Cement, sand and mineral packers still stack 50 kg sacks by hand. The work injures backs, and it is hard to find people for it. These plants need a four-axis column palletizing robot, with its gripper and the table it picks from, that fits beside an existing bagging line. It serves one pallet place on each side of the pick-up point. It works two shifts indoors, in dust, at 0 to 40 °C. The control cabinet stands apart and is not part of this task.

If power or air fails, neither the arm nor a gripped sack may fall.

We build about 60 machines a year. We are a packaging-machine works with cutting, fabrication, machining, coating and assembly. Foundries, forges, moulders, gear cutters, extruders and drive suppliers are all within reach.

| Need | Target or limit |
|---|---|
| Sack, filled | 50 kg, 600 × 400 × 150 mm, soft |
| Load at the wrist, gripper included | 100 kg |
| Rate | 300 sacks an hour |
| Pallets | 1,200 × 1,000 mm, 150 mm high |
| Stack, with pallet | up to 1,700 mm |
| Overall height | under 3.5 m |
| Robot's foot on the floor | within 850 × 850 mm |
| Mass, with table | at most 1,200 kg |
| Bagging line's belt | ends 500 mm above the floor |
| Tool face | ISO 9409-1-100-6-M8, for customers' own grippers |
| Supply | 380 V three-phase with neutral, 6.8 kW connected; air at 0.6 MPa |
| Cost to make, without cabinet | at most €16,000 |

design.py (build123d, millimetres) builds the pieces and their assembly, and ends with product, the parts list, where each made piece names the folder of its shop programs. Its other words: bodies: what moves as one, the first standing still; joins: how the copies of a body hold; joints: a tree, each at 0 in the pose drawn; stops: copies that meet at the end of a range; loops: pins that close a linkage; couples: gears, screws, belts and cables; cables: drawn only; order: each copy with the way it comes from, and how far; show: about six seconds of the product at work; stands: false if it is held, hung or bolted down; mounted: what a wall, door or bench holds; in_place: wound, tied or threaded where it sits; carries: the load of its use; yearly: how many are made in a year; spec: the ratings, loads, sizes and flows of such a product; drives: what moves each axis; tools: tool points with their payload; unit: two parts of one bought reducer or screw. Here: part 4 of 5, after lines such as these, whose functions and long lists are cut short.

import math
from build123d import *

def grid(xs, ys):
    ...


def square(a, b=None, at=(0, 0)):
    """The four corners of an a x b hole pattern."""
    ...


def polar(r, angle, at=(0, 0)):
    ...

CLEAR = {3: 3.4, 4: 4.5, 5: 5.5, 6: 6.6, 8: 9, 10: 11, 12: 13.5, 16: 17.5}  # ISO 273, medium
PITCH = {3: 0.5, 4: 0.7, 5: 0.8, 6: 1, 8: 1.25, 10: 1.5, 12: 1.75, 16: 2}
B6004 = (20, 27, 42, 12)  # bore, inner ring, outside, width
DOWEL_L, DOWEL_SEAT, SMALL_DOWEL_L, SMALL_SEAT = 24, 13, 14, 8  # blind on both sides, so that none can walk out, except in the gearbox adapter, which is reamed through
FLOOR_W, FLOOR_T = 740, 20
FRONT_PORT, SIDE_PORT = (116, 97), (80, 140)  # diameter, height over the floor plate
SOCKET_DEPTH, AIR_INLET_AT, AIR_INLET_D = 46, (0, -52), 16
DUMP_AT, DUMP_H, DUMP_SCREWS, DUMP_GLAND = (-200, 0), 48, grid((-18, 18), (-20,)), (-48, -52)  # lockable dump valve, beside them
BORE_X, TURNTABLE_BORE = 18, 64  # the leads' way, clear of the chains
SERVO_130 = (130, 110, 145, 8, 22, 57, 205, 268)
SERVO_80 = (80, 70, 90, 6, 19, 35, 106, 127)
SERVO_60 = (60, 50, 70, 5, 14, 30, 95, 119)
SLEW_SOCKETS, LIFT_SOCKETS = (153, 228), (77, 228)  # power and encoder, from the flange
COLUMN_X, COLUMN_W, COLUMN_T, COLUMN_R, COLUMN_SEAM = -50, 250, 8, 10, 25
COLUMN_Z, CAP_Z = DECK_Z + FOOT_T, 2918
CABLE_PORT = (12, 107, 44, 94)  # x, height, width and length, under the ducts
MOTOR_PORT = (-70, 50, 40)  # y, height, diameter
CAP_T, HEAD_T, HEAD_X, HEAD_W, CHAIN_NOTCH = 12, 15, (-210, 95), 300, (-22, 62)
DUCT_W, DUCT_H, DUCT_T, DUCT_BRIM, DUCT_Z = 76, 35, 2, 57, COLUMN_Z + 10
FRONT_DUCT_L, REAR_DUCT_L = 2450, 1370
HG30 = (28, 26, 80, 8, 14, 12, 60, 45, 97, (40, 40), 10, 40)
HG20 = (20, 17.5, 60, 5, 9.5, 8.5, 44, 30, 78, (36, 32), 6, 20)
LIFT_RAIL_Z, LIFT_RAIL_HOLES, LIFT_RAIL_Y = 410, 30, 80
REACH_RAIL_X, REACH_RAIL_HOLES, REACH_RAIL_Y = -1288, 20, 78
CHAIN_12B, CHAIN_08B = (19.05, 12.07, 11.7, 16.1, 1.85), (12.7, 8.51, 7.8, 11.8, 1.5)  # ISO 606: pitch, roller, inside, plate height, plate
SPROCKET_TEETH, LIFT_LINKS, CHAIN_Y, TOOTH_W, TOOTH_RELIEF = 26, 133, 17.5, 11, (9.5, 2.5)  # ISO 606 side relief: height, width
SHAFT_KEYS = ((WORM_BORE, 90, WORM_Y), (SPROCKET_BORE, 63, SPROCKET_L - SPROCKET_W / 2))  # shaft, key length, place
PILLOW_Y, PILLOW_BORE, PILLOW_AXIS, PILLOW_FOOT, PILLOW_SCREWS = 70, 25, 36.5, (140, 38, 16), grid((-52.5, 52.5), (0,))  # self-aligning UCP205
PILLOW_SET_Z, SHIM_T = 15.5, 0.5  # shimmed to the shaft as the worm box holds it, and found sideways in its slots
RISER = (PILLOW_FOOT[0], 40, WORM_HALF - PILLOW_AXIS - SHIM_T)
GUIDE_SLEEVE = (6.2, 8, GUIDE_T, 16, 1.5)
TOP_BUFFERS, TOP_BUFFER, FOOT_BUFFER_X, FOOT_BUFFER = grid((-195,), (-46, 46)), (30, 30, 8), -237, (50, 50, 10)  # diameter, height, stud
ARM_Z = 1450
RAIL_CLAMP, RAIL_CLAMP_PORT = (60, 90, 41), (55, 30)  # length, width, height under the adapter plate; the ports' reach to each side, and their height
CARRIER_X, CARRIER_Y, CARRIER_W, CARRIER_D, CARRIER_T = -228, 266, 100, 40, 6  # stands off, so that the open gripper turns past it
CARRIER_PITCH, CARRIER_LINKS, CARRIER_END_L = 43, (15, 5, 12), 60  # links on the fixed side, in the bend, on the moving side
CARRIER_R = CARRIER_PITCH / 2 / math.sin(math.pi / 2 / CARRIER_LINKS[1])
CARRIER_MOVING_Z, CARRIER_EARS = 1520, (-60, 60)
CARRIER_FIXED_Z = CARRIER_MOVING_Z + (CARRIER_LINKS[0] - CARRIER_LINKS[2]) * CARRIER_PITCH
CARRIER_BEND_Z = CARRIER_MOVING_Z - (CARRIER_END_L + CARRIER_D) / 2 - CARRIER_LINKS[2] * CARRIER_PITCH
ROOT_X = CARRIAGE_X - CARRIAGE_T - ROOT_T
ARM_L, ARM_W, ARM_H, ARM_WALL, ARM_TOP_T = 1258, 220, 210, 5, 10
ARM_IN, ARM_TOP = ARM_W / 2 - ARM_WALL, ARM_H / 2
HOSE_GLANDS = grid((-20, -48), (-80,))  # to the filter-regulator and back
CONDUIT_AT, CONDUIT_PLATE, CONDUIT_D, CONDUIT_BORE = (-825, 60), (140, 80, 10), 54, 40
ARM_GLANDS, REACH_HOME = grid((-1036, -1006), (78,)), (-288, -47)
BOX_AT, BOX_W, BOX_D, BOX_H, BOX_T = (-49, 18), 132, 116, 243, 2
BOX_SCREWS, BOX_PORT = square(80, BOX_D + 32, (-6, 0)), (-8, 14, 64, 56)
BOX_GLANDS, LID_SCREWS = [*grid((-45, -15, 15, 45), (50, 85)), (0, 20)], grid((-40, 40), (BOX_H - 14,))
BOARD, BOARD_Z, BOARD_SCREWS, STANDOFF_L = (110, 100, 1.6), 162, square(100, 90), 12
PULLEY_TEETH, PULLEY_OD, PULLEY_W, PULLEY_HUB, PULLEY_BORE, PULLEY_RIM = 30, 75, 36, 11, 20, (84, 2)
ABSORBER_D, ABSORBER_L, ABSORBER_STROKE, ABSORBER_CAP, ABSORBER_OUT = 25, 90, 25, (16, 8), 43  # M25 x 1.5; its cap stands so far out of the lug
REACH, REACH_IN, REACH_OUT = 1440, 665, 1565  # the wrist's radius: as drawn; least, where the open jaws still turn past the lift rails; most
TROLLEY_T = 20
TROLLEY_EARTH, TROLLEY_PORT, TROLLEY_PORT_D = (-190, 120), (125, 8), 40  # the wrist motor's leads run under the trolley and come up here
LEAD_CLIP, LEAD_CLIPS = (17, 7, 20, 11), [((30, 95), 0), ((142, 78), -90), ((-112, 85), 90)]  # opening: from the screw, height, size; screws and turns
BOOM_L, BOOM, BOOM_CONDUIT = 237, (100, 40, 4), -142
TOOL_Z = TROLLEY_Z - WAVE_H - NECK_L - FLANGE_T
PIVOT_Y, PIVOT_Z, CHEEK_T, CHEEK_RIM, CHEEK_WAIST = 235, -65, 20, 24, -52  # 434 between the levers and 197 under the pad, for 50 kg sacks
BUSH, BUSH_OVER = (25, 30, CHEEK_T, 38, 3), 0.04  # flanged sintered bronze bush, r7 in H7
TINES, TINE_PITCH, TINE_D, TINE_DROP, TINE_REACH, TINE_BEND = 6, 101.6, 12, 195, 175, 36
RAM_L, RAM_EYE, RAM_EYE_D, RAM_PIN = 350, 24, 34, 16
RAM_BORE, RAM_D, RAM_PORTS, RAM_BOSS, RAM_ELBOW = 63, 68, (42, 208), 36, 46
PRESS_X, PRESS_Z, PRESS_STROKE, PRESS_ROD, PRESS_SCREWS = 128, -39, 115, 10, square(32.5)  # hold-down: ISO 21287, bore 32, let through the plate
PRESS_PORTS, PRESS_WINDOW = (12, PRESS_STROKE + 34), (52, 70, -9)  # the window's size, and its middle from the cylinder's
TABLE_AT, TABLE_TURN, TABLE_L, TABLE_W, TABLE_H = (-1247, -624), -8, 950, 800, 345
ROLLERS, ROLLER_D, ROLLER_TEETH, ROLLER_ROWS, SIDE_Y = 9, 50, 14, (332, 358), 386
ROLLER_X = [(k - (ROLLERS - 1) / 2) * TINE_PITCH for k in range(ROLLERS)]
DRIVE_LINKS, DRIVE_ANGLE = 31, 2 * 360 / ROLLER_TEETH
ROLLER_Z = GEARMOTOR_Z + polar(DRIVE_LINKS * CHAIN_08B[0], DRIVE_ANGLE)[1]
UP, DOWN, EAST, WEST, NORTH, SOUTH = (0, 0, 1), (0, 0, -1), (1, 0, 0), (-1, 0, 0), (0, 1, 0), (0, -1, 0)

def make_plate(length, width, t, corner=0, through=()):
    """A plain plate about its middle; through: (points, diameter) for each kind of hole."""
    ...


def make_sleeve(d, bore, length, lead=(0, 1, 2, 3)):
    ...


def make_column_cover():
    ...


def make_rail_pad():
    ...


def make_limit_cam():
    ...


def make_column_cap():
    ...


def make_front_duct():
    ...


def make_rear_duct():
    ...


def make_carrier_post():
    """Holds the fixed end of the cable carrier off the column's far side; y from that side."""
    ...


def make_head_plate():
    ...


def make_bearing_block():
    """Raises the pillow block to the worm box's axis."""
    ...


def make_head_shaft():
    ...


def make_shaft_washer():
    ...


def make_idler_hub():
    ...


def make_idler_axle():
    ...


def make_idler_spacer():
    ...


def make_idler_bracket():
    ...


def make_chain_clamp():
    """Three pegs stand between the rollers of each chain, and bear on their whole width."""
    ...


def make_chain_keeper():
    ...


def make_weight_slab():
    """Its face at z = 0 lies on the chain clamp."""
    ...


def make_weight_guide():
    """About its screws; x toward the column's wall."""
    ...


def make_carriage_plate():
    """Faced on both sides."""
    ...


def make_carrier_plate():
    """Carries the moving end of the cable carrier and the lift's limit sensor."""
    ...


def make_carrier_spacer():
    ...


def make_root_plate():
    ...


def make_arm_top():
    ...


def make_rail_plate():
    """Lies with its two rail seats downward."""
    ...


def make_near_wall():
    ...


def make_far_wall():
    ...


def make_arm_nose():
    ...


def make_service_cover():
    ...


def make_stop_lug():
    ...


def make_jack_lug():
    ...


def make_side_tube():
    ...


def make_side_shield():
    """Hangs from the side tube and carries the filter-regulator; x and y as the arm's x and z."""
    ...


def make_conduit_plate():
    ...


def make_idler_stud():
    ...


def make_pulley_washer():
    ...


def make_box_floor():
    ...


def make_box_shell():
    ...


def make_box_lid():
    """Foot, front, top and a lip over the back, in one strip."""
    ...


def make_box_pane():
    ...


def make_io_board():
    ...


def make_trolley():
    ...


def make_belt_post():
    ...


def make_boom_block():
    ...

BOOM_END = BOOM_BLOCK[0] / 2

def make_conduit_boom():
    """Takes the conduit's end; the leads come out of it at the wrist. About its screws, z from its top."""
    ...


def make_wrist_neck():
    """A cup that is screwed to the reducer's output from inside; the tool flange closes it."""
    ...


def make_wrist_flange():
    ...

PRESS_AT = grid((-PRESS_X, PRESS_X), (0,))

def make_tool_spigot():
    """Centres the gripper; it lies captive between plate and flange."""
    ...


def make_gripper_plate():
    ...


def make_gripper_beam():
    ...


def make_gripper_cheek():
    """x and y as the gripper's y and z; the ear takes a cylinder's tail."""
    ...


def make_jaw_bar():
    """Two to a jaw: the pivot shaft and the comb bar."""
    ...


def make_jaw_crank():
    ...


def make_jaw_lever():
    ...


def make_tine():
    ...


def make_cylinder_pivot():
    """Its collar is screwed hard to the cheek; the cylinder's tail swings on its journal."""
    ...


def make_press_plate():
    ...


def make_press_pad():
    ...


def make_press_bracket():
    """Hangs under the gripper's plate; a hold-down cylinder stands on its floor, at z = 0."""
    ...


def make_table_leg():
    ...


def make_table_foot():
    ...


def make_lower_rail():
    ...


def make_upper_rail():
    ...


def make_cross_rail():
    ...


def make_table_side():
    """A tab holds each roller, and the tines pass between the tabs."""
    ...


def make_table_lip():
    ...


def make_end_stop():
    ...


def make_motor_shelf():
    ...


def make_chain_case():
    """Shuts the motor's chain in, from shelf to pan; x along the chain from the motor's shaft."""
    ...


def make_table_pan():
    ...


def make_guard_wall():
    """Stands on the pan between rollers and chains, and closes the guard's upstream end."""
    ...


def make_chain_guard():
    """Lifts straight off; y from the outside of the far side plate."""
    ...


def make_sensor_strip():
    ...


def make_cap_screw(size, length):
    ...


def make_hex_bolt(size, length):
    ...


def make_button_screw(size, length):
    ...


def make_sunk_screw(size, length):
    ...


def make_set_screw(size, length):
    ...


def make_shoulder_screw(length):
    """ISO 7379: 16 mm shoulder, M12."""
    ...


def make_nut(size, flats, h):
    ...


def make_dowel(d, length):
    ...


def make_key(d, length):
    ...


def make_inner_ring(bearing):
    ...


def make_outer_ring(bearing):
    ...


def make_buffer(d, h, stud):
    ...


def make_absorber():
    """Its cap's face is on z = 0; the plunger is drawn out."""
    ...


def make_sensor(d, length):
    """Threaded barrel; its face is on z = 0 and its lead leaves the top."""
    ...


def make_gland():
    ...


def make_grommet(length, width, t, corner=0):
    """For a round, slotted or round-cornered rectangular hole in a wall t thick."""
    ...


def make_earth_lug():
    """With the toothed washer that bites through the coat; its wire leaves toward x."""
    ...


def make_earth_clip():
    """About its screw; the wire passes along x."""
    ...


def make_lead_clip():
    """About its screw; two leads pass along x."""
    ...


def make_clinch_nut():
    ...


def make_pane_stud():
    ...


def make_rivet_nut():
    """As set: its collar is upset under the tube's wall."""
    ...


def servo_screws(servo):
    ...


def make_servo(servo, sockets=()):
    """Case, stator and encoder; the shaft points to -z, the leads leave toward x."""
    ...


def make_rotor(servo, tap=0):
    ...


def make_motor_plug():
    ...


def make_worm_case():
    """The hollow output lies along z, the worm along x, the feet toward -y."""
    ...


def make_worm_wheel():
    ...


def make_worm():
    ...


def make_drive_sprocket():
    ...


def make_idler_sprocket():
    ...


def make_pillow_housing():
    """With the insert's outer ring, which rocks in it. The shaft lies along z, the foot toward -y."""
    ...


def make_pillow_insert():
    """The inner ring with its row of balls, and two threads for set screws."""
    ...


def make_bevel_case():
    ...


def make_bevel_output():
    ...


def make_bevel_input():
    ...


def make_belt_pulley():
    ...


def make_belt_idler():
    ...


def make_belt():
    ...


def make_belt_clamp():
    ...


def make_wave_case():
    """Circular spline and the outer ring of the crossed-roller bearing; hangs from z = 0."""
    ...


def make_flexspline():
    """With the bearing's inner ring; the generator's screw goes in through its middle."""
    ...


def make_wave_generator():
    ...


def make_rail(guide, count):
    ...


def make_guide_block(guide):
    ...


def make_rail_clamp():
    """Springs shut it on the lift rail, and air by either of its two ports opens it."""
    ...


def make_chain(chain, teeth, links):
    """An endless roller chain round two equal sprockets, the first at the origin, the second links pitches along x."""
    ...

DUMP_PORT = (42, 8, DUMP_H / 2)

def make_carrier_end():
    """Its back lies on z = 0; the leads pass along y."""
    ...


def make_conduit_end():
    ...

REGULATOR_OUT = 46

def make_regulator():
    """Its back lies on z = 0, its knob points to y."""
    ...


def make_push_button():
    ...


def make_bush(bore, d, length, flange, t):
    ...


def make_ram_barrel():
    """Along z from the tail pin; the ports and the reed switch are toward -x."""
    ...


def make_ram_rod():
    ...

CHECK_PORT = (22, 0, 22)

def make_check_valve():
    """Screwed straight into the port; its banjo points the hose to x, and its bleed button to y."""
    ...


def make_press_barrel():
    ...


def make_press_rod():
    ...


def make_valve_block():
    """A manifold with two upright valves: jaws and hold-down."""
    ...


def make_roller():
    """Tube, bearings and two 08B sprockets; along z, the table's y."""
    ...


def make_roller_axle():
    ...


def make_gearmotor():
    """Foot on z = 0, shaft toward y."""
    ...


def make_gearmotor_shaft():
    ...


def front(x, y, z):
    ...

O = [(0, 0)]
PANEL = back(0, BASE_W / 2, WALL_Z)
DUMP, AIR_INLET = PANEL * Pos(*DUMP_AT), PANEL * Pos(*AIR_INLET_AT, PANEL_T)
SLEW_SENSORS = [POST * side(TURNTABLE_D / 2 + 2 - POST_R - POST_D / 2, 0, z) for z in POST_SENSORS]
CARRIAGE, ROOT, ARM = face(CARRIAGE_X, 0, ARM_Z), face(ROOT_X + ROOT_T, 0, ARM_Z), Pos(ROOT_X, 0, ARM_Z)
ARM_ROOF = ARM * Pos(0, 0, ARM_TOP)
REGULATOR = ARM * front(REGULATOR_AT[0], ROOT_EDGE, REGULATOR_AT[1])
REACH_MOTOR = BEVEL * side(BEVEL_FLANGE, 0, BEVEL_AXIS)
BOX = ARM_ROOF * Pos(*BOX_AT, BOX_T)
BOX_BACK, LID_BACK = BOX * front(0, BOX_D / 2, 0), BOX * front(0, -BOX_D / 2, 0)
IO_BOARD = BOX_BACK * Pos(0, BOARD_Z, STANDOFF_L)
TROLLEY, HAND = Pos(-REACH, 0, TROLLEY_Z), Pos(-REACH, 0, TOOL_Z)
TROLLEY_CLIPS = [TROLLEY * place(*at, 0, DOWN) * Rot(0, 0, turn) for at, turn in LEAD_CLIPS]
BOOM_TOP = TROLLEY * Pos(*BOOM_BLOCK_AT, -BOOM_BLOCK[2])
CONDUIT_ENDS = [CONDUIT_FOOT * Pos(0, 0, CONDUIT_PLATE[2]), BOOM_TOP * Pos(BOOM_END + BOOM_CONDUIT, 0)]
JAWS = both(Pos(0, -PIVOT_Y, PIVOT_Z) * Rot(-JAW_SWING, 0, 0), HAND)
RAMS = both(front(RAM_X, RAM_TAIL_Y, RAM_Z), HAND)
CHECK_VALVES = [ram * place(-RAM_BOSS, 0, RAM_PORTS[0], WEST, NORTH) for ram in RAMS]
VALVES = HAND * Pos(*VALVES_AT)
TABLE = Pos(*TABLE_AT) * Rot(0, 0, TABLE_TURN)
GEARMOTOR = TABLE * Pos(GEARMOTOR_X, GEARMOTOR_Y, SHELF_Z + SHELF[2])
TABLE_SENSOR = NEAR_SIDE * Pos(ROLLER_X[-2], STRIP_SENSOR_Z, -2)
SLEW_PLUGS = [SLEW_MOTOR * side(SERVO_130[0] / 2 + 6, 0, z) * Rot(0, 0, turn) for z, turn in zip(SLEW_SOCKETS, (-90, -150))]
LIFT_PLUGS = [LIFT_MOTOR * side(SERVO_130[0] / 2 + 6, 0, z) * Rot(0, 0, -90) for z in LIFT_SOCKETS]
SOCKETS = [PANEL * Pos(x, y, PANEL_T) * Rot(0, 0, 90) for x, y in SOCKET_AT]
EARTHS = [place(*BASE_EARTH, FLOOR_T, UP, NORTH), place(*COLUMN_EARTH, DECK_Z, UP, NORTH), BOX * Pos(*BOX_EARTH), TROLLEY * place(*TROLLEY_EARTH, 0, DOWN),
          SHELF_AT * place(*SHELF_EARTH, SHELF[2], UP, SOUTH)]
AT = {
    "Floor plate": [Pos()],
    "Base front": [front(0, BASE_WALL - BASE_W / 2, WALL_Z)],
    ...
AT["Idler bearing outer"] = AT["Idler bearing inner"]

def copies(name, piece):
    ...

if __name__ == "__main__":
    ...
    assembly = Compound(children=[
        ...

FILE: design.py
        *copies("Duct grommet", make_grommet(CABLE_PORT[3], CABLE_PORT[2], COLUMN_T)),  # Duct grommet
        *copies("Motor grommet", make_grommet(MOTOR_PORT[2], MOTOR_PORT[2], COLUMN_T)),  # Motor grommet
        *copies("Column cover", make_column_cover()),  # Column cover
        *copies("Parking bolt", make_hex_bolt(12, 40)),  # Parking bolt
        *copies("Rail pad", make_rail_pad()),  # Rail pad
        *copies("Limit cam", make_limit_cam()),  # Limit cam
        *copies("Column cap", make_column_cap()),  # Column cap
        *copies("Lift rail", make_rail(HG30, LIFT_RAIL_HOLES)),  # Lift rail
        *copies("Lift rail screw", make_cap_screw(8, 25)),  # Lift rail screw
        *copies("Top buffer", make_buffer(*TOP_BUFFER)),  # Top buffer
        *copies("Foot buffer", make_buffer(*FOOT_BUFFER)),  # Foot buffer
        *copies("Front duct", make_front_duct()),  # Front duct
        *copies("Rear duct", make_rear_duct()),  # Rear duct
        *copies("Duct screw", make_button_screw(5, 8)),  # Duct screw
        *copies("Carrier post", make_carrier_post()),  # Carrier post
        *copies("Carrier post screw", make_cap_screw(8, 14)),  # Carrier post screw
        *copies("Carrier end", make_carrier_end()),  # Carrier end
        *copies("Carrier end screw", make_cap_screw(6, 10)),  # Carrier end screw
        *copies("Carrier spacer", make_carrier_spacer()),  # Carrier spacer
        *copies("Carrier spacer screw", make_cap_screw(6, 110)),  # Carrier spacer screw
        *copies("Head plate", make_head_plate()),  # Head plate
        *copies("Head plate screw", make_cap_screw(10, 25)),  # Head plate screw
        *copies("Head dowel", make_dowel(8, SMALL_DOWEL_L)),  # Head dowel
        *copies("Head sunk screw", make_sunk_screw(10, 30)),  # Head sunk screw
        *copies("Worm box", make_worm_case()),  # Worm box
        *copies("Worm wheel", make_worm_wheel()),  # Worm wheel
        *copies("Worm", make_worm()),  # Worm
        *copies("Lift motor", make_servo(SERVO_130, LIFT_SOCKETS)),  # Lift motor
        *copies("Lift rotor", make_rotor(SERVO_130)),  # Lift rotor
        *copies("Lift motor screw", make_cap_screw(8, 25)),  # Lift motor screw
        *copies("Motor plug", make_motor_plug()),  # Motor plug
        *copies("Head shaft", make_head_shaft()),  # Head shaft
        *copies("Wheel key", make_key(*SHAFT_KEYS[0][:2])),  # Wheel key
        *copies("Sprocket key", make_key(*SHAFT_KEYS[1][:2])),  # Sprocket key
        *copies("Drive sprocket", make_drive_sprocket()),  # Drive sprocket
        *copies("Sprocket set screw", make_set_screw(8, 16)),  # Sprocket set screw
        *copies("Shaft washer", make_shaft_washer()),  # Shaft washer
        *copies("Shaft screw", make_cap_screw(10, 25)),  # Shaft screw
        *copies("Head bearing inner", make_pillow_insert()),  # Head bearing inner
        *copies("Head bearing outer", make_pillow_housing()),  # Head bearing outer
        *copies("Bearing set screw", make_set_screw(6, 6)),  # Bearing set screw
        *copies("Bearing block", make_bearing_block()),  # Bearing block
        *copies("Bearing shim", make_plate(*RISER[:2], SHIM_T, through=[(PILLOW_SCREWS, CLEAR[10])])),  # Bearing shim
        *copies("Bearing washer", make_sleeve(20, 10.5, 2, ())),  # Bearing washer
        *copies("Bearing bolt", make_hex_bolt(10, 80)),  # Bearing bolt
        *copies("Idler bracket", make_idler_bracket()),  # Idler bracket
        *copies("Idler bracket screw", make_cap_screw(10, 25)),  # Idler bracket screw
        *copies("Idler axle", make_idler_axle()),  # Idler axle
        *copies("Idler hub", make_idler_hub()),  # Idler hub
        *copies("Idler sprocket", make_idler_sprocket()),  # Idler sprocket
        *copies("Idler sprocket screw", make_cap_screw(6, 20)),  # Idler sprocket screw
        *copies("Idler spacer", make_idler_spacer()),  # Idler spacer
        *copies("Idler bearing inner", make_inner_ring(B6004)),  # Idler bearing inner
        *copies("Take-up screw", make_hex_bolt(10, 160)),  # Take-up screw
        *copies("Lift chain", make_chain(CHAIN_12B, SPROCKET_TEETH, LIFT_LINKS)),  # Lift chain
        *copies("Chain clamp", make_chain_clamp()),  # Chain clamp
        *copies("Weight slab", make_weight_slab()),  # Weight slab
        *copies("Weight bolt", make_cap_screw(8, 140)),  # Weight bolt
        *copies("Weight guide", make_weight_guide()),  # Weight guide
        *copies("Guide sleeve", make_bush(*GUIDE_SLEEVE)),  # Guide sleeve
        *copies("Guide screw", make_cap_screw(6, 20)),  # Guide screw
        *copies("Lift block", make_guide_block(HG30)),  # Lift block
        *copies("Rail clamp", make_rail_clamp()),  # Rail clamp
        *copies("Lift block screw", make_cap_screw(8, 20)),  # Lift block screw
        *copies("Carriage plate", make_carriage_plate()),  # Carriage plate
        *copies("Chain keeper", make_chain_keeper()),  # Chain keeper
        *copies("Keeper screw", make_cap_screw(8, 65)),  # Keeper screw
        *copies("Carrier plate", make_carrier_plate()),  # Carrier plate
        *copies("Carrier plate screw", make_cap_screw(8, 16)),  # Carrier plate screw
        *copies("Lift limit sensor", make_sensor(12, 55)),  # Lift limit sensor
        *copies("Root plate", make_root_plate()),  # Root plate
        *copies("Root screw", make_cap_screw(12, 40)),  # Root screw
        *copies("Root dowel", make_dowel(10, DOWEL_L)),  # Root dowel
        *copies("Arm top", make_arm_top()),  # Arm top
        *copies("Rail plate", make_rail_plate()),  # Rail plate
        *copies("Near wall", make_near_wall()),  # Near wall
        *copies("Far wall", make_far_wall()),  # Far wall
        *copies("Arm nose", make_arm_nose()),  # Arm nose
        *copies("Stop lug", make_stop_lug()),  # Stop lug
        *copies("Reach buffer", make_absorber()),  # Reach buffer
        *copies("Absorber nut", make_nut(ABSORBER_D, 30, 8)),  # Absorber nut
        *copies("Jack lug", make_jack_lug()),  # Jack lug
        *copies("Jack screw", make_cap_screw(6, 50)),  # Jack screw
        *copies("Side tube", make_side_tube()),  # Side tube
        *copies("Side shield", make_side_shield()),  # Side shield
        *copies("Filter-regulator", make_regulator()),  # Filter-regulator
        *copies("Regulator screw", make_cap_screw(4, 70)),  # Regulator screw
        *copies("Service cover", make_service_cover()),  # Service cover
        *copies("Cover screw", make_button_screw(5, 8)),  # Cover screw
        *copies("Reach rail", make_rail(HG20, REACH_RAIL_HOLES)),  # Reach rail
        *copies("Reach rail screw", make_cap_screw(5, 20)),  # Reach rail screw
        *copies("Reach gearbox", make_bevel_case()),  # Reach gearbox
        *copies("Reach gearbox output", make_bevel_output()),  # Reach gearbox output
        *copies("Reach gearbox input", make_bevel_input()),  # Reach gearbox input
        *copies("Reach gearbox screw", make_cap_screw(6, 20)),  # Reach gearbox screw
        *copies("Reach motor", make_servo(SERVO_80)),  # Reach motor
        *copies("Reach rotor", make_rotor(SERVO_80)),  # Reach rotor
        *copies("Reach motor screw", make_cap_screw(6, 16)),  # Reach motor screw
        *copies("Belt pulley", make_belt_pulley()),  # Belt pulley
        *copies("Pulley washer", make_pulley_washer()),  # Pulley washer
        *copies("Pulley screw", make_cap_screw(6, 16)),  # Pulley screw
        *copies("Idler stud", make_idler_stud()),  # Idler stud
        *copies("Stud washer", make_sleeve(20, 10.5, 2, ())),  # Stud washer
        *copies("Stud bolt", make_hex_bolt(10, 25)),  # Stud bolt
        *copies("Belt idler", make_belt_idler()),  # Belt idler
        *copies("Belt", make_belt()),  # Belt
        *copies("Reach home sensor", make_sensor(12, 30)),  # Reach home sensor
        *copies("Conduit plate", make_conduit_plate()),  # Conduit plate
        *copies("Conduit plate screw", make_button_screw(6, 20)),  # Conduit plate screw
        *copies("Conduit end", make_conduit_end()),  # Conduit end
        *copies("Conduit end screw", make_cap_screw(5, 14)),  # Conduit end screw
        *copies("Conduit bolt", make_cap_screw(5, 16)),  # Conduit bolt
        *copies("Conduit nut", make_nut(5, 8, 4.7)),  # Conduit nut
        *copies("Cable gland", make_gland()),  # Cable gland
        *copies("Gland nut", make_nut(16, 24, 8)),  # Gland nut
        *copies("Box floor", make_box_floor()),  # Box floor
        *copies("Box shell", make_box_shell()),  # Box shell
        *copies("Box lid", make_box_lid()),  # Box lid
        *copies("Box screw", make_cap_screw(6, 12)),  # Box screw
        *copies("Box grommet", make_grommet(*BOX_PORT[2:], ARM_TOP_T + BOX_T, 10)),  # Box grommet
        *copies("Lid nut", make_clinch_nut()),  # Lid nut
        *copies("Lid screw", make_button_screw(4, 6)),  # Lid screw
        *copies("Box pane", make_box_pane()),  # Box pane
        *copies("Pane stud", make_pane_stud()),  # Pane stud
        *copies("Pane nut", make_nut(3, 5.5, 4)),  # Pane nut
        *copies("Release button", make_push_button()),  # Release button
        *copies("Button nut", make_nut(22, 27, 5)),  # Button nut
        *copies("Standoff", make_sleeve(4.2, 3, STANDOFF_L, ())),  # Standoff
        *copies("IO board", make_io_board()),  # IO board
        *copies("Board screw", make_button_screw(3, 6)),  # Board screw
        *copies("Reach block", make_guide_block(HG20)),  # Reach block
        *copies("Reach block screw", make_cap_screw(5, 25)),  # Reach block screw
        *copies("Trolley", make_trolley()),  # Trolley
        *copies("Trolley grommet", make_grommet(TROLLEY_PORT_D, TROLLEY_PORT_D, TROLLEY_T)),  # Trolley grommet
        *copies("Lead clip", make_lead_clip()),  # Lead clip
        *copies("Lead clip screw", make_button_screw(5, 12)),  # Lead clip screw
        *copies("Belt post", make_belt_post()),  # Belt post
        *copies("Belt post screw", make_cap_screw(8, 35)),  # Belt post screw
        *copies("Belt clamp", make_belt_clamp()),  # Belt clamp
        *copies("Belt clamp screw", make_cap_screw(6, 25)),  # Belt clamp screw
        *copies("Boom block", make_boom_block()),  # Boom block
        *copies("Conduit boom", make_conduit_boom()),  # Conduit boom
        *copies("Boom screw", make_cap_screw(8, 60)),  # Boom screw
        *copies("Wrist motor", make_servo(SERVO_60)),  # Wrist motor
        *copies("Wrist rotor", make_rotor(SERVO_60, 5)),  # Wrist rotor
        *copies("Wrist motor screw", make_cap_screw(5, 16)),  # Wrist motor screw
        *copies("Circular spline", make_wave_case()),  # Circular spline
        *copies("Flexspline", make_flexspline()),  # Flexspline
        *copies("Wave generator", make_wave_generator()),  # Wave generator
        *copies("Generator washer", make_sleeve(18, 5.5, 2, ())),  # Generator washer
        *copies("Generator screw", make_cap_screw(5, 16)),  # Generator screw
        *copies("Wrist gear screw", make_cap_screw(8, 30)),  # Wrist gear screw
        *copies("Wrist neck", make_wrist_neck()),  # Wrist neck
        *copies("Neck screw", make_cap_screw(10, 30)),  # Neck screw
        *copies("Wrist flange", make_wrist_flange()),  # Wrist flange
        *copies("Wrist flange screw", make_cap_screw(6, 20)),  # Wrist flange screw
        *copies("Tool spigot", make_tool_spigot()),  # Tool spigot
        *copies("Tool dowel", make_dowel(8, SMALL_DOWEL_L)),  # Tool dowel
        *copies("Tool screw", make_cap_screw(8, 25)),  # Tool screw
        *copies("Gripper plate", make_gripper_plate()),  # Gripper plate
        *copies("Gripper beam", make_gripper_beam()),  # Gripper beam
        *copies("Beam screw", make_cap_screw(8, 25)),  # Beam screw
        *copies("Gripper cheek", make_gripper_cheek()),  # Gripper cheek
        *copies("Cheek screw", make_sunk_screw(10, 40)),  # Cheek screw
        *copies("Jaw bush", make_bush(BUSH[0], BUSH[1] + BUSH_OVER, *BUSH[2:])),  # Jaw bush
        *copies("Jaw bar", make_jaw_bar()),  # Jaw bar
        *copies("Jaw crank", make_jaw_crank()),  # Jaw crank
        *copies("Jaw lever", make_jaw_lever()),  # Jaw lever
        *copies("Lever set screw", make_set_screw(6, 10)),  # Lever set screw
        *copies("Tine", make_tine()),  # Tine
        *copies("Tine set screw", make_set_screw(6, 6)),  # Tine set screw
        *copies("Jaw cylinder", make_ram_barrel()),  # Jaw cylinder
        *copies("Jaw rod", make_ram_rod()),  # Jaw rod
        *copies("Check valve", make_check_valve()),  # Check valve
        *copies("Cylinder pivot", make_cylinder_pivot()),  # Cylinder pivot
        *copies("Tail washer", make_sleeve(30, 10.5, 2.5, ())),  # Tail washer
        *copies("Tail screw", make_cap_screw(10, 70)),  # Tail screw
        *copies("Crank pin", make_shoulder_screw(RAM_EYE + 1)),  # Crank pin
        *copies("Press bracket", make_press_bracket()),  # Press bracket
        *copies("Press bracket screw", make_button_screw(6, 16)),  # Press bracket screw
        *copies("Press cylinder", make_press_barrel()),  # Press cylinder
        *copies("Press rod", make_press_rod()),  # Press rod
        *copies("Press cylinder screw", make_button_screw(6, 16)),  # Press cylinder screw
        *copies("Press plate", make_press_plate()),  # Press plate
        *copies("Press pad", make_press_pad()),  # Press pad
        *copies("Press plate screw", make_button_screw(8, 16)),  # Press plate screw
        *copies("Valve block", make_valve_block()),  # Valve block
        *copies("Valve screw", make_cap_screw(5, 20)),  # Valve screw
        *copies("Bag sensor", make_sensor(18, 70)),  # Bag sensor
        *copies("Small sensor nut", make_nut(12, 17, 4)),  # Small sensor nut
        *copies("Large sensor nut", make_nut(18, 24, 4)),  # Large sensor nut
        *copies("Table leg", make_table_leg()),  # Table leg
        *copies("Table foot", make_table_foot()),  # Table foot
        *copies("Lower rail", make_lower_rail()),  # Lower rail
        *copies("Upper rail", make_upper_rail()),  # Upper rail
        *copies("Cross rail", make_cross_rail()),  # Cross rail
        *copies("Table side", make_table_side()),  # Table side
        *copies("Table lip", make_table_lip()),  # Table lip
        *copies("End stop", make_end_stop()),  # End stop
        *copies("Motor shelf", make_motor_shelf()),  # Motor shelf
        *copies("Chain case", make_chain_case()),  # Chain case
        *copies("Rivet nut", make_rivet_nut()),  # Rivet nut
        *copies("Guard wall", make_guard_wall()),  # Guard wall
        *copies("Table pan", make_table_pan()),  # Table pan
        *copies("Pan screw", make_button_screw(6, 16)),  # Pan screw
        *copies("Roller", make_roller()),  # Roller
        *copies("Roller axle", make_roller_axle()),  # Roller axle
        *copies("Axle screw", make_button_screw(8, 16)),  # Axle screw
        *copies("Roller chain", make_chain(CHAIN_08B, ROLLER_TEETH, round(TINE_PITCH / CHAIN_08B[0]))),  # Roller chain
        *copies("Table chain", make_chain(CHAIN_08B, ROLLER_TEETH, DRIVE_LINKS)),  # Table chain
        *copies("Gearmotor", make_gearmotor()),  # Gearmotor
        *copies("Gearmotor shaft", make_gearmotor_shaft()),  # Gearmotor shaft
        *copies("Gearmotor screw", make_cap_screw(8, 20)),  # Gearmotor screw
        *copies("Chain guard", make_chain_guard()),  # Chain guard
        *copies("Guard screw", make_button_screw(6, 8)),  # Guard screw
        *copies("Sensor strip", make_sensor_strip()),  # Sensor strip
        *copies("Strip screw", make_button_screw(6, 12)),  # Strip screw
        *copies("Earth lug", make_earth_lug()),  # Earth lug
        *copies("Earth screw", make_cap_screw(5, 10)),  # Earth screw
        *copies("Earth clip", make_earth_clip()),  # Earth clip
        *copies("Clip screw", make_cap_screw(5, 10)),  # Clip screw
        *copies("Idler bearing outer", make_outer_ring(B6004)),  # Idler bearing outer
    ])


# ======== Product

STEEL, ALUMINIUM = "mild steel S235", "aluminium 6061-T6"
GREEN, GREY, LIGHT, TABLE_GREY, PAN_GREY, BLACK = "#079650 paint", "#8a8e90 paint", "#bcbebb paint", "#9c9c95 paint", "#4a4a46 paint", "#17171a paint"
ZINC, BLACKED, STAINLESS, ALU = "zinc steel", "blackened steel", "stainless steel", "aluminium"


def every(*names):
    """The copies of these pieces; a name that ends in a number is one copy."""
    return [copy for name in names for copy in ([f"{name}-{k + 1}" for k in range(len(AT[name]))] if name in AT else [name])]


def some(name, first, last):
    return every(name)[first - 1:last]


def where(copy):
    name, _, k = copy.rpartition("-")
    return AT[name][int(k) - 1]


def spot(frame, *xyz):
    return [round(v, 3) for v in (frame * Pos(*xyz)).position]


def way(frame, direction=UP):
    return [round(v, 6) for v in (frame * Pos(*direction)).position - frame.position]


def made(folder, material, finish):
    return {"folder": folder, "material": material, "finish": finish}


def bought(name, finish, grams, *threads, **more):
    return {"bought": name, "finish": finish, "grams": grams, **({"threads": sum(threads, [])} if threads else {}), **more}


def tapped(d, points, mouth, end, plane=Plane.XY, male=False, pitch=None):
    return [{"male": male, "d": d, "pitch": pitch or PITCH[d], "from": spot(plane.location, x, y, mouth), "to": spot(plane.location, x, y, end)} for x, y in points]


def motor_taps(servo, mouth, plane=Plane.XY):
    return tapped(servo[3], servo_screws(servo), mouth, mouth - 2 * servo[3], plane)


def socket_threads(sockets):
    return tapped(23, grid((0,), sockets), SERVO_130[0] / 2 + 18, SERVO_130[0] / 2 + 6, Plane.YZ, True, 1)


def buffer(d, h, stud, grams):
    return bought(f"polyurethane buffer {d} x {h}, stud M{stud}", "black rubber", grams, tapped(stud, O, 0, -stud - 2, male=True))


def grommet(hole, grams):
    return bought(f"open rubber grommet for a hole of {hole}", "black rubber", grams, material="rubber EPDM")


def sensor(kind, d, length, reach, contact="open"):
    return bought(f"{kind} sensor M{d} x {length}, range {reach} mm, 24 V PNP, normally {contact}", "chrome", length * d // 15, tapped(d, O, 0, length - 5, male=True, pitch=1))


def hinge(name, on_body, frame, axis=UP, **more):
    return {"name": name, "type": "hinge", "on": on_body, "moves": more.pop("moves", name), "at": spot(frame, 0, 0, 0), "axis": way(frame, axis), **more}


def slide(name, on_body, moves, frame, axis, low, high, **more):
    return {"name": name, "type": "slide", "on": on_body, "moves": moves, "at": spot(frame, 0, 0, 0), "axis": way(frame, axis), "range": [round(low, 2), round(high, 2)], **more}


def put(names, source=UP, travel=100, **more):
    return {"put": every(*names) if isinstance(names, (list, tuple)) else every(names), "from": list(source), "travel": travel, **more}


def lead_in(names, *path):
    return {"put": every(*names) if isinstance(names, (list, tuple)) else every(names), "path": [list(move) for move in path]}


def fit(*names, travel=80, sense=1):
    """Steps that put copies in along their own axes: screws, pins, buffers, sensors."""
    ways = {}
    for copy in every(*names):
        ways.setdefault(tuple(sense * v + 0.0 for v in way(where(copy))), []).append(copy)
    return [put(group, source, travel) for source, group in ways.items()]


def earth(k):
    clip = k <= len(AT["Earth clip"])
    return [*fit(f"Earth lug-{k}", *[f"Earth clip-{k}"] * clip, travel=15), *fit(f"Earth screw-{k}", *[f"Clip screw-{k}"] * clip, travel=20)]


def group(name, *steps):
    return {"group": name, "steps": list(steps)}


def joined(kind, firsts, seconds):
    return [[a, b, kind] for a in every(*firsts) for b in every(*seconds)]


def paired(kind, firsts, seconds):
    return [[a, b, kind] for a, b in zip(every(*firsts), every(*seconds))]


RING = "four-point slewing ring 602 x 80, 77 internal teeth module 5, sealed"
SLEW_BOX, WORM_UNIT = "planetary gearbox 115, 20:1, 260 N m, flange tapped M10", "worm gearbox size 75, 20:1, 210 N m, hollow output 28, feet tapped M10"
REACH_BOX, WAVE_UNIT = "right-angle planetary gearbox 80, 10:1, 45 N m", "strain wave reducer unit size 40, 100:1, 265 N m, crossed-roller output for 450 N m of tilt"
SLEW_SERVO = "AC servo motor 130, 380 V 2.3 kW, 15 N m at 1500 rpm, 24 V spring brake, thermal protector, absolute encoder"
LIFT_SERVO = "AC servo motor 130, 380 V 3.1 kW, 15 N m at 2000 rpm, 24 V spring brake, thermal protector, absolute encoder"
REACH_SERVO = "AC servo motor 80, 230 V 750 W, 2.4 N m at 3000 rpm, 24 V spring brake, thermal protector, absolute encoder"
WRIST_SERVO = "AC servo motor 60, 230 V 400 W, 1.27 N m at 3000 rpm, 24 V spring brake, shaft tapped M5, thermal protector, absolute encoder"
JAW_RAM, PRESS_RAM = "pneumatic cylinder 63 x 75, cushioned, with rod eye and reed switch", "compact pneumatic cylinder ISO 21287 32 x 115"
PILLOW_UNIT = "self-aligning pillow block bearing UCP205, 14 kN"
TABLE_MOTOR, ROLLER_UNIT = "geared AC motor 380 V 200 W, 10:1, 12 N m at 140 rpm, 08B sprocket on its shaft", "conveyor roller 50 x 772 with two 08B sprockets"
ALONG, NEAR, UPSTREAM = way(TABLE, EAST), way(TABLE, SOUTH), way(TABLE, WEST)
JAW_NAMES, PAST_ABSORBER = ("near", "far"), ((0, 0, -50), (0, 12, 0), (0, 0, -180))
CHAIN_FEED, BELT_FEED = SPROCKET_TEETH * CHAIN_12B[0] / 360, PULLEY_TEETH * 8 / 360  # mm a degree
PICK = (TABLE * Pos(0, -60)).position  # the bag's middle, clear of the chain guard
PICK_SLEW, PICK_LIFT = math.degrees(math.atan2(-PICK.Y, -PICK.X)), round(ROLLER_Z + 10 - TOOL_Z - PIVOT_Z + TINE_DROP)
OVER_TABLE = {"slew": round(PICK_SLEW, 1), "reach": round(PICK.length - REACH), "wrist": round(TABLE_TURN - PICK_SLEW, 1)}


def jaw_copies(k):
    return [*some("Jaw bar", 2 * k + 1, 2 * k + 2), f"Jaw crank-{k + 1}", f"Jaw lever-{k + 1}", f"Crank pin-{k + 1}", *some("Lever set screw", 4 * k + 1, 4 * k + 4),
            *some("Tine", TINES * k + 1, TINES * (k + 1)), *some("Tine set screw", 2 * TINES * k + 1, 2 * TINES * (k + 1))]


def jaw_steps(k):
    out, lengthwise = way(JAWS[k], DOWN), way(JAWS[k], EAST)
    return [put(f"Jaw bar-{2 * k + 1}", lengthwise, 600), put(f"Jaw crank-{k + 1}", lengthwise, 120), put(f"Jaw lever-{k + 1}", way(JAWS[k], WEST), 120),
            put(f"Jaw bar-{2 * k + 2}", lengthwise, 600), put(some("Tine", TINES * k + 1, TINES * (k + 1)), out, 200),
            *fit(*some("Tine set screw", 2 * TINES * k + 1, 2 * TINES * (k + 1)), *some("Lever set screw", 4 * k + 1, 4 * k + 4), travel=30),
            group(f"{JAW_NAMES[k]} cylinder", put([f"Jaw cylinder-{k + 1}", f"Jaw rod-{k + 1}"]), *fit(f"Check valve-{k + 1}")),
            put(f"Cylinder pivot-{k + 1}", lengthwise), put([f"@{JAW_NAMES[k]} cylinder"], lengthwise, 120), *fit(f"Tail washer-{k + 1}"),
            *fit(f"Tail screw-{k + 1}", f"Crank pin-{k + 1}")]


# ---- Cables and hoses

POWER, SIGNAL, EARTH, RED_HOSE, CLEAR_HOSE = "black rubber", "#26262a rubber", "#8fb020 rubber", "#d8202a rubber", "#dfe3e0 rubber"


def cable(d, finish, *route, bend=None):
    """route: the corners of the way, each after the name of the body that carries it; they are rounded with bend, or with their fourth number."""
    corners, radii, body = [], [], None
    for item in route:
        if isinstance(item, str):
            body = item
        else:
            corners.append((body, Vector(*item[:3])))
            radii.append(item[3] if len(item) > 3 else bend or 4 * d)
    legs = [b - a for (_, a), (_, b) in zip(corners, corners[1:])]
    wants = [0, *(r * math.tan(math.radians(a.get_angle(b)) / 2) for r, a, b in zip(radii[1:], legs, legs[1:])), 0]
    through = [(*corners[0], legs[0])]
    for k in range(1, len(legs)):
        body, at = corners[k]
        cut = wants[k] * min(1, *(0.98 * legs[j].length / (wants[j] + wants[j + 1] + 1e-9) for j in (k - 1, k)))
        for point, leg in ((at - cut * legs[k - 1].normalized(), legs[k - 1]), (at + cut * legs[k].normalized(), legs[k])):
            if min((point - through[-1][1]).length, (point - corners[-1][1]).length) > max(d, 0.06 * leg.length * (leg is legs[k - 1])):
                through.append((body, point, leg))
    through.append((*corners[-1], legs[-1]))
    return {"d": d, "finish": finish, "through": [[body, [round(v, 1) for v in at], [round(v, 3) for v in leg.normalized()]] for body, at, leg in through]}


DUCT_Y, PORT_Z, SIDE_PORT_Z = COLUMN_W / 2 + DUCT_H / 2, COLUMN_Z + CABLE_PORT[1], FLOOR_T + SIDE_PORT[1]
BUNDLE_PITCH, LOOP_R, WRIST_COIL_R = 11, 111, 82

CARRIER_FAR, CARRIER_LOW, CARRIER_LANES = CARRIER_Y + 2 * CARRIER_R, CARRIER_BEND_Z - CARRIER_R, (-22, 0, 22)
BAND_D = 16
ARCH_X, ARCH_Y, ARCH_Z = spot(CONDUIT_ENDS[0], 0, 0, 0)
BOOM_X, BOOM_Y, BOOM_Z = spot(CONDUIT_ENDS[1], 0, 0, -BOOM[1] / 2)
BOOM_MOUTH = spot(BOOM_TOP, BOOM_END, 0, 0)[0]
TERMINALS = {"trunk": (-19, -41), "gripper": (26, -41), "limit": (-34, 41), "home": (-16, 41), "button": (34, 41)}  # on the I/O board


def at(frame, *points):
    return [spot(frame, *p) for p in points]


def socket_pin(socket, along, across):
    return at(SOCKETS[socket], (along, across, -SOCKET_DEPTH), (along, across, -SOCKET_DEPTH - 90))


def coil(frame, r, corners, step):
    """Slack turns about the frame's z, four corners to a turn."""
    return [(*spot(frame, *polar(r * math.sqrt(2), 225 + 90 * k), step * k), r) for k in range(corners)]


def bundle_x(i):
    return BORE_X + BUNDLE_PITCH * (i - 1.5)


def up_the_axis(start, i, j, top):
    """A slack loop in the base takes up the slew; then through the turntable and its clamp, in place i, j of the bundle."""
    x, y, r, z = bundle_x(i), BUNDLE_PITCH * j, LOOP_R + BUNDLE_PITCH * j, 110 + 12 * i
    return "base", *start, (-r, 50, z), *coil(Pos(0, 0, z + 20), r, 2, 20), (r, 100, z + 60), "column", (x, 100, z + 70), (x, y, z + 80), (x, y, top)


def to_slew_motor(d, k):
    y, z = MOTOR_PORT[0] + 2 - 4 * k, COLUMN_Z + MOTOR_PORT[1] + 7 - 14 * k
    return cable(d, (POWER, SIGNAL)[k], *up_the_axis(socket_pin(k, 24, -8), 3 - k, -1, z), (36, y - 4, z), (100, y, z), (150 + 60 * k, y - 40, z - 12),
                 (275 + 50 * k, -85, 500 + 50 * k, 200), *at(SLEW_PLUGS[k], (90, 0, 37), (36, 0, 37)))


def to_lift_motor(d, k):
    x, y, z = bundle_x(k), -HEAD_W / 2 - 16, spot(LIFT_PLUGS[k], 0, 0, 37)[2]
    return cable(d, (POWER, SIGNAL)[k], *up_the_axis(socket_pin(k, 12, -8), k, -1, PORT_Z), (x, -DUCT_Y, PORT_Z), (x, -DUCT_Y, CAP_Z - 60), (x, y, CAP_Z - 10),
                 *([(x, y, z), (150, -125, z)] if k else [(x - 20, y, z - 25), (x - 15, -115, z)]), *at(LIFT_PLUGS[k], (70, 0, 37), (36, 0, 37)))


def carrier(lane, above, out=0):
    """Along the carrier, out from its pitch line."""
    x, far, near, low, r = CARRIER_X + lane, CARRIER_FAR + out, CARRIER_Y - out, CARRIER_LOW - out, CARRIER_R + out
    return "column", (x, far, CARRIER_FIXED_Z + above), (x, far, low, r), (x, near, low, r), "arm", (x, near, CARRIER_MOVING_Z + min(above, 45))


def through_gland(k):
    x, z = BOX_GLANDS[k]
    return at(BOX_BACK, (x, z, -60), (x, z, 42))


def to_box(k):
    """The arm's six leads: by the rear duct and the carrier into the box."""
    lane, upper = divmod(k, 2)
    x, y, z, top = bundle_x(lane), DUCT_Y + 7 - 14 * upper, PORT_Z - 20 + 25 * upper, DUCT_Z + REAR_DUCT_L + 26 + 9 * lane
    start = at(AIR_INLET, (0, 0, -16), (0, 0, -136)) if k == 4 else socket_pin(upper, 12 * lane - 24, 8)
    return (*up_the_axis(start, lane, 1 - upper, z), (x, y, z), (x, y, top), (x, CARRIER_FAR, top - 20),
            *carrier(CARRIER_LANES[lane] - 6.5 + 13 * upper, 70 + 9 * lane), *through_gland(k))


def in_the_arm(k, x):
    """Down through the box's floor, and along the far wall to x."""
    lane, upper = divmod(k, 2)
    port, y, z = spot(BOX, BOX_PORT[0] - 24 + 20 * lane, BOX_PORT[1] + 2 - 14 * upper, 0), 94 - 12 * upper, ARM_Z - 62 + 12 * lane
    return (*port[:2], port[2] + 10), (*port[:2], z), (port[0] - 110, y, z), (x, y, z)


def arch(dx, dy):
    """The conduit's bow from the arm to the boom."""
    top = ARCH_Z + 308 + dx
    return (ARCH_X + dx, ARCH_Y + dy, top, 245), "trolley", (BOOM_X - dx, BOOM_Y + dy, top, 400)


def to_boom(k, dx, dy):
    return (*in_the_arm(k, ARCH_X + 110), (ARCH_X + dx, ARCH_Y + dy, ARM_Z - 30), *arch(dx, dy), (BOOM_X - dx, BOOM_Y + dy, BOOM_Z), (BOOM_MOUTH + 20, BOOM_Y + 2 * dy + 0.6 * dx, BOOM_Z))


def to_reach_motor(d, k):
    gland, plug = spot(ARM_ROOF, *ARM_GLANDS[k], 0), (SERVO_80[6] - 30, SERVO_80[6] + 6)[k]
    return cable(d, (POWER, SIGNAL)[k], *to_box(k), *in_the_arm(k, gland[0] + 120), (*gland[:2], ARM_Z - 20), (*gland[:2], gland[2] + 75 + 15 * k),
                 *at(REACH_MOTOR, (105 - 10 * k, 5, plug + 50), (105 - 10 * k, 0, plug), (56 - 2 * k, 0, plug)))


def clipped(k, along, lane):
    """A corner in line with one of the clips under the trolley."""
    return spot(TROLLEY_CLIPS[k], along, lane - LEAD_CLIP[0], LEAD_CLIP[1])


def to_wrist_motor(d, k):
    lane, plug = 8 * k - 4, TROLLEY_T + (SERVO_60[6] - 30, SERVO_60[6] + 6)[k]
    x, y = TROLLEY_PORT[0] - lane, TROLLEY_PORT[1]
    return cable(d, (POWER, SIGNAL)[k], *to_box(2 + k), *to_boom(2 + k, 8 - 16 * k, 8), spot(TROLLEY, -85, 228 - 10 * k, -12), clipped(0, -50, lane), clipped(0, 95 - lane, lane),
                 *at(TROLLEY, (x, y, -LEAD_CLIP[1] - 2), (x, y, plug), (46 - 2 * k, 0, plug)))


def terminal(name):
    """The last corners of a lead, to its terminal from the board's edge."""
    x, y = TERMINALS[name]
    return at(IO_BOARD, (x, y + math.copysign(28, y), 6), (x, y + math.copysign(8, y), 6))


def to_board(name, k):
    x, z = BOX_GLANDS[k]
    return *through_gland(k), *at(BOX_BACK, (x, BOARD_Z + 60, 42)), *terminal(name)


def to_table(start, aside):
    """Along the base's floor, under the slack loop, and out by the side port."""
    z = SIDE_PORT_Z
    return "base", *start, (-130, 50 + aside, 40), (-175, aside, 50), (-240, aside, z), *table_conduit(aside)


def table_conduit(aside):
    z = SIDE_PORT_Z
    return (-420, aside, z, 120), *[(*p, 120) for p in at(TABLE, (320 + aside, 600, z + 65), (320 + aside, 150, z + 10))], spot(TABLE, 320 + aside, -60, z)


def to_post(sensor, k):
    return cable(4, SIGNAL, "base", *at(sensor, (0, 0, 55), (0, 0, 72 + 6 * k)), (330 + 6 * k, -200, 230), (330 + 6 * k, 6 * k, SIDE_PORT_Z), (220, 6 * k, SIDE_PORT_Z), (170, 6 * k, 35),
                 (40, 140 + 6 * k, 35), *socket_pin(1, 24 - 8 * k, 8)[::-1])


def valve_hose(valve, port, finish, *ends):
    """Each valve port feeds two cylinders through a Y piece; both hoses start at the port."""
    x, z = 17 * valve, (28, 54)[port]
    return cable(6, finish, "gripper", *at(VALVES, (x, -42, z), (x, -66 - 8 * port, z)), *ends)


def lug(k):
    """The first corners of an earth wire, from its lug."""
    return at(EARTHS[k], (16, 0, 3), (60 if k < len(AT["Earth clip"]) else 42, 0, 3))


def wrist_coil(k):
    """Through a clip under the trolley, over the gripper's highest parts, and three turns round the neck, which open and close as the wrist turns."""
    lane, turns = 4 - 9 * k, coil(HAND * Pos(0, 0, 108 - 10 * k), WRIST_COIL_R, 12, -7)
    return clipped(2, 9 * k - 115, lane), clipped(2, 40, lane), spot(HAND, -92, 0, 130 - 8 * k), *turns[:6], "gripper", *turns[6:]


def through_floor(k, low):
    """A hose from inside the arm, down through its gland and out under the near wall."""
    x, y = HOSE_GLANDS[k]
    return at(ARM, (x, y, -15), (x, y, low), (x, -178, low))


PORT_X, PORT_Y, _ = spot(BOX, 14, 28, 0)
CABLES = [
    to_slew_motor(10, 0), to_slew_motor(7, 1), to_lift_motor(11, 0), to_lift_motor(7, 1),
    to_reach_motor(8, 0), to_reach_motor(7, 1), to_wrist_motor(8, 0), to_wrist_motor(7, 1),
    cable(8, SIGNAL, *to_box(5)[:-1], *at(BOX_BACK, (*BOX_GLANDS[5], 80), (-30, 30, 80), (-30, 30, 18)), *terminal("trunk")),
    *[cable(BAND_D, POWER, *carrier(lane, -CARRIER_END_L / 2, out)) for lane, out in square(CARRIER_W - BAND_D, CARRIER_D - BAND_D - 6)],
    # Air: from the dump valve to the filter-regulator, back under the arm, and over the arch to the valves
    cable(8, CLEAR_HOSE, "base", *at(DUMP, DUMP_PORT, (85, *DUMP_PORT[1:])), *at(AIR_INLET, (-100, 0, 85), (0, 0, 85), (0, 0, 28))),
    cable(8, CLEAR_HOSE, *to_box(4), in_the_arm(4, 0)[0], (*in_the_arm(4, 0)[0][:2], ARM_Z + 20), *through_floor(0, -146), (ROOT_X - 5, -185, ARM_Z - 45),
          *at(REGULATOR, (-50, -14, REGULATOR_OUT + 58), (-12, 10, REGULATOR_OUT + 66), (-12, 10, REGULATOR_OUT + 32))),
    cable(8, CLEAR_HOSE, "arm", *at(REGULATOR, (36, 8, REGULATOR_OUT), (130, 8, REGULATOR_OUT), (130, 56, REGULATOR_OUT + 10), (20, 45, REGULATOR_OUT + 50), (-22, -60, REGULATOR_OUT + 45),
                                      (-30, -196, 30)),
          *through_floor(1, -158)[::-1], spot(ARM, -125, -20, -20), *to_boom(4, 8, -8)[2:-1], (BOOM_MOUTH - 40, BOOM_Y - 10, BOOM_Z)),
    cable(10, RED_HOSE, "trolley", (BOOM_MOUTH - 40, BOOM_Y - 10, BOOM_Z), (BOOM_MOUTH + 20, BOOM_Y - 10, BOOM_Z), *wrist_coil(0),  # from a reducing union in the boom
          *at(VALVES, (-WRIST_COIL_R, 60, 24), (-130, -65, 24), (-188, -5, 55), (-115, 8, 76), (-56, 8, 76))),
    cable(7, SIGNAL, "arm", *terminal("gripper")[::-1], *at(BOX_BACK, (24, 70, 45)), *to_boom(5, -8, -8), *wrist_coil(1),
          *at(VALVES, (-WRIST_COIL_R, 60, 14), (-90, -17, 40), (-85, -17, 106), (-28, -17, 106))),
    # To the rail clamps, from Y pieces at the filter-regulator's inlet; each near clamp passes the air on to a far one, whose outer port is plugged
    *[cable(6, CLEAR_HOSE, "arm", *at(REGULATOR, (-12, 10, REGULATOR_OUT + 32), (-12, 10, REGULATOR_OUT + 66)),
            *at(clamp, (0, -110, RAIL_CLAMP_PORT[1]), (0, -RAIL_CLAMP_PORT[0], RAIL_CLAMP_PORT[1])), bend=20) for clamp in AT["Rail clamp"][::2]],
    *[cable(6, CLEAR_HOSE, "arm", *at(near, (0, *RAIL_CLAMP_PORT)), *at(far, (0, -RAIL_CLAMP_PORT[0], RAIL_CLAMP_PORT[1])))
      for near, far in zip(AT["Rail clamp"][::2], AT["Rail clamp"][1::2])],
    cable(CONDUIT_D, POWER, "arm", (ARCH_X, ARCH_Y, ARCH_Z + 32), *arch(0, 0), (BOOM_X, BOOM_Y, BOOM_Z + 52)),  # highly flexible PA12, for 130 of radius, on two swivels
    cable(4, SIGNAL, "arm", *at(AT["Lift limit sensor"][0], (0, 0, 55), (0, 0, 72)), (CARRIER_X + 40, 205, ARM_Z + 165), *to_board("limit", 6)),
    cable(4, SIGNAL, "arm", *at(AT["Reach home sensor"][0], (0, 0, 30), (0, 0, 54)), *at(BOX, (-230, 0, 2), (-120, 80, 2), (-20, 112, 2), (45, 118, 20)), *to_board("home", 7)),
    cable(4, SIGNAL, "arm", *at(AT["Release button"][0], (0, 0, -40), (0, 0, -58)), *at(BOX_BACK, (30, BOARD_Z + 60, 55)), *terminal("button")),
    cable(6, SIGNAL, "base", *at(DUMP, (0, 80, DUMP_H / 2), (0, 112, DUMP_H / 2), (70, 112, DUMP_H / 2)), *at(PANEL, (-115, -30, 60), (*DUMP_GLAND, 60), (*DUMP_GLAND, -132)),
          *socket_pin(1, 0, -8)[::-1]),
    *[to_post(sensor, k) for k, sensor in enumerate(SLEW_SENSORS)],
    # The table's motor cable, sensor lead and earth wire, together in a conduit; the cable's spare length hangs under the table
    cable(24, POWER, "base", (-275, 0, SIDE_PORT_Z), *table_conduit(0)),
    cable(10, POWER, *to_table(socket_pin(0, -24, -8), -6), spot(TABLE, 225, -95, 215), *coil(TABLE * front(310, -120, 185), 75, 8, 4), *at(TABLE, (200, -150, 90), (20, -150, 90), (-60, -40, 190)),
          *at(GEARMOTOR, (-200, -150, 72), (-110, -150, 72))),
    cable(5, SIGNAL, *to_table(socket_pin(1, -24, -8), 7), *at(TABLE, (250, -280, 150), (ROLLER_X[-2], -415, 250)), *at(TABLE_SENSOR, (0, -70, 30), (0, -50, 104), (0, 0, 104), (0, 0, 70)), bend=30),
    cable(4, SIGNAL, "gripper", *at(AT["Bag sensor"][0], (0, 0, 70), (0, 0, 95)), *at(HAND, (120, 110, 75), (166, 50, 85), (166, -60, 95)), *at(VALVES, (90, -17, 100), (28, -17, 100))),
    *[cable(3, SIGNAL, f"{name} barrel", *at(ram, (-38, 0, 172), (-38, 0, 184), (-56, 26, 184)), "gripper", *at(HAND, (s * 163, -110, 75)), *at(VALVES, (s * 110, -17, 92), (s * 28, -17, 92)))
      for name, ram, s in zip(JAW_NAMES, RAMS, (1, -1))],
    *[valve_hose(1, 1, CLEAR_HOSE, *at(HAND, *corners), f"{name} barrel", *at(valve, (52, 0, CHECK_PORT[2]), CHECK_PORT))
      for name, valve, corners in zip(JAW_NAMES, CHECK_VALVES, ([(130, -175, 58), (166, -90, 70)], [(-110, -185, 58)]))],
    *[valve_hose(1, 0, CLEAR_HOSE, *at(HAND, *corners), f"{name} barrel", *at(ram, (-RAM_ELBOW - 60, 0, RAM_PORTS[1]), (-RAM_ELBOW, 0, RAM_PORTS[1])))
      for name, ram, corners in zip(JAW_NAMES, RAMS, ([(110, -195, 22)], [(-135, -185, 40), (-162, -90, 60), (-162, 40, 70), (-120, 56, 70)]))],
    *[cable(4, CLEAR_HOSE, f"{name} barrel", *at(ram, (-42, 7, RAM_PORTS[1]), (-42, 30, RAM_PORTS[1])), *at(valve, (36, 0, 8), (18, 0, 8)))  # opens the check valve
      for name, ram, valve in zip(JAW_NAMES, RAMS, CHECK_VALVES)],
    *[valve_hose(-1, port, RED_HOSE if x < 0 else CLEAR_HOSE, *at(HAND, (x * 0.7, -185, 40 + 45 * port), *corners))
      for x, _ in PRESS_AT for port, z in enumerate(PRESS_Z + z for z in PRESS_PORTS)
      for corners in [[(x, -95, z), (x, -38, z)] if port else [(x, -95, 30), (x, -33, 30), (x, -33, z + 5.5)]]],
    # Earth wires; those that share a stud start at one lug
    cable(4, EARTH, "base", *lug(0), (30, 140, 26), *socket_pin(0, 0, -8)[::-1]),
    cable(4, EARTH, *up_the_axis([*lug(0), (20, 150, 26), (-20, 165, 110)], 3, 0, COLUMN_Z + MOTOR_PORT[1]),
          *[(x, MOTOR_PORT[0] - 11, COLUMN_Z + MOTOR_PORT[1]) for x in (40, 115)], *lug(1)[::-1]),
    cable(4, EARTH, *up_the_axis([*lug(0), (14, 150, 26), (-26, 165, 110)], 3, 1, PORT_Z - 34), (6, DUCT_Y, PORT_Z - 34), (6, DUCT_Y, DUCT_Z + REAR_DUCT_L + 35),
          (6, CARRIER_FAR, DUCT_Z + REAR_DUCT_L + 15), *carrier(0, 79), *through_gland(8), spot(BOX, 20, -18, 12), *lug(2)[::-1]),
    cable(4, EARTH, "arm", *lug(2), (PORT_X, PORT_Y, ARM_Z + ARM_TOP + 40), (PORT_X, PORT_Y, ARM_Z - 26), (PORT_X - 110, 88, ARM_Z - 26), (ARCH_X + 110, 88, ARM_Z - 26),
          (ARCH_X, ARCH_Y, ARM_Z - 15), *arch(0, 0), (BOOM_X, BOOM_Y, BOOM_Z), (BOOM_MOUTH + 30, BOOM_Y, BOOM_Z), spot(EARTHS[3], 60, -40, 12), *lug(3)[::-1]),
    cable(4, EARTH, *to_table(lug(0), 2), spot(EARTHS[4], 140, 0, 20), *lug(4)[::-1]),
]

product = {
    "name": "Four-axis column palletizer",
    "yearly": 60,
    "pieces": {
        "Floor plate": made("floor_plate", STEEL, GREY),
        "Base front": made("base_front", STEEL, GREEN),
        "Base back": made("base_back", STEEL, GREEN),
        "Base side": made("base_side", STEEL, GREEN),
        "Base rib": made("base_rib", STEEL, GREEN),
        "Base top": made("base_top", STEEL, GREEN),
        "Stop post": made("stop_post", STEEL, GREEN),
        "Socket bracket": made("socket_bracket", STEEL, BLACK),
        "Turntable": made("turntable", STEEL, GREEN),
        "Gearbox adapter": made("gearbox_adapter", STEEL, GREEN),
        "Cable guard": made("cable_guard", STEEL, ZINC),
        "Stop dog": made("stop_dog", STEEL, ZINC),
        "Slew pinion": made("slew_pinion", "alloy steel 42CrMo4", BLACKED),
        "Pinion washer": made("pinion_washer", STEEL, ZINC),
        "Column foot": made("column_foot", STEEL, GREY),
        "Column front": made("column_front", STEEL, GREY),
        "Column back": made("column_back", STEEL, GREY),
        "Rail pad": made("rail_pad", STEEL, GREY),
        "Limit cam": made("limit_cam", STEEL, GREY),
        "Column cap": made("column_cap", STEEL, GREY),
        "Column cover": made("column_cover", STEEL, GREY),
        "Front duct": made("front_duct", STEEL, LIGHT),
        "Rear duct": made("rear_duct", STEEL, LIGHT),
        "Carrier post": made("carrier_post", STEEL, GREY),
        "Head plate": made("head_plate", STEEL, LIGHT),
        "Head shaft": made("head_shaft", "steel C45", BLACKED),
        "Shaft washer": made("shaft_washer", STEEL, BLACKED),
        "Bearing block": made("bearing_block", STEEL, BLACKED),
        "Idler bracket": made("idler_bracket", STEEL, ZINC),
        "Idler axle": made("idler_axle", "steel C45", BLACKED),
        "Idler hub": made("idler_hub", "steel C45", BLACKED),
        "Idler spacer": made("idler_spacer", "free-cutting steel 11SMnPb30", BLACKED),
        "Chain clamp": made("chain_clamp", "steel C45", BLACKED),
        "Weight slab": made("weight_slab", STEEL, BLACK),
        "Weight guide": made("weight_guide", "acetal (POM)", "white plastic"),
        "Carriage plate": made("carriage_plate", STEEL, LIGHT),
        "Chain keeper": made("chain_keeper", STEEL, BLACKED),
        "Carrier plate": made("carrier_plate", STEEL, LIGHT),
        "Carrier spacer": made("carrier_spacer", STEEL, ZINC),
        "Root plate": made("root_plate", STEEL, GREEN),
        "Arm top": made("arm_top", STEEL, GREEN),
        "Rail plate": made("rail_plate", STEEL, GREEN),
        "Near wall": made("near_wall", STEEL, GREEN),
        "Far wall": made("far_wall", STEEL, GREEN),
        "Arm nose": made("arm_nose", STEEL, GREEN),
        "Stop lug": made("stop_lug", STEEL, GREEN),
        "Jack lug": made("jack_lug", STEEL, GREEN),
        "Side tube": made("side_tube", STEEL, GREEN),
        "Side shield": made("side_shield", STEEL, GREEN),
        "Service cover": made("service_cover", STEEL, GREEN),
        "Pulley washer": made("pulley_washer", STEEL, ZINC),
        "Idler stud": made("idler_stud", "steel C45", BLACKED),
        "Conduit plate": made("conduit_plate", ALUMINIUM, ALU),
        "Box floor": made("box_floor", STEEL, LIGHT),
        "Box shell": made("box_shell", STEEL, LIGHT),
        "Box lid": made("box_lid", STEEL, LIGHT),
        "Box pane": made("box_pane", "acrylic", "#1b1b1f plastic"),
        "IO board": made("io_board", "FR4", "green plastic"),
        "Trolley": made("trolley", ALUMINIUM, BLACK),
        "Belt post": made("belt_post", ALUMINIUM, ALU),
        "Boom block": made("boom_block", ALUMINIUM, BLACK),
        "Conduit boom": made("conduit_boom", "aluminium 6063-T6", ALU),
        "Wrist neck": made("wrist_neck", ALUMINIUM, ALU),
        "Wrist flange": made("wrist_flange", "steel C45", ZINC),
        "Tool spigot": made("tool_spigot", ALUMINIUM, ALU),
        "Gripper plate": made("gripper_plate", ALUMINIUM, ALU),
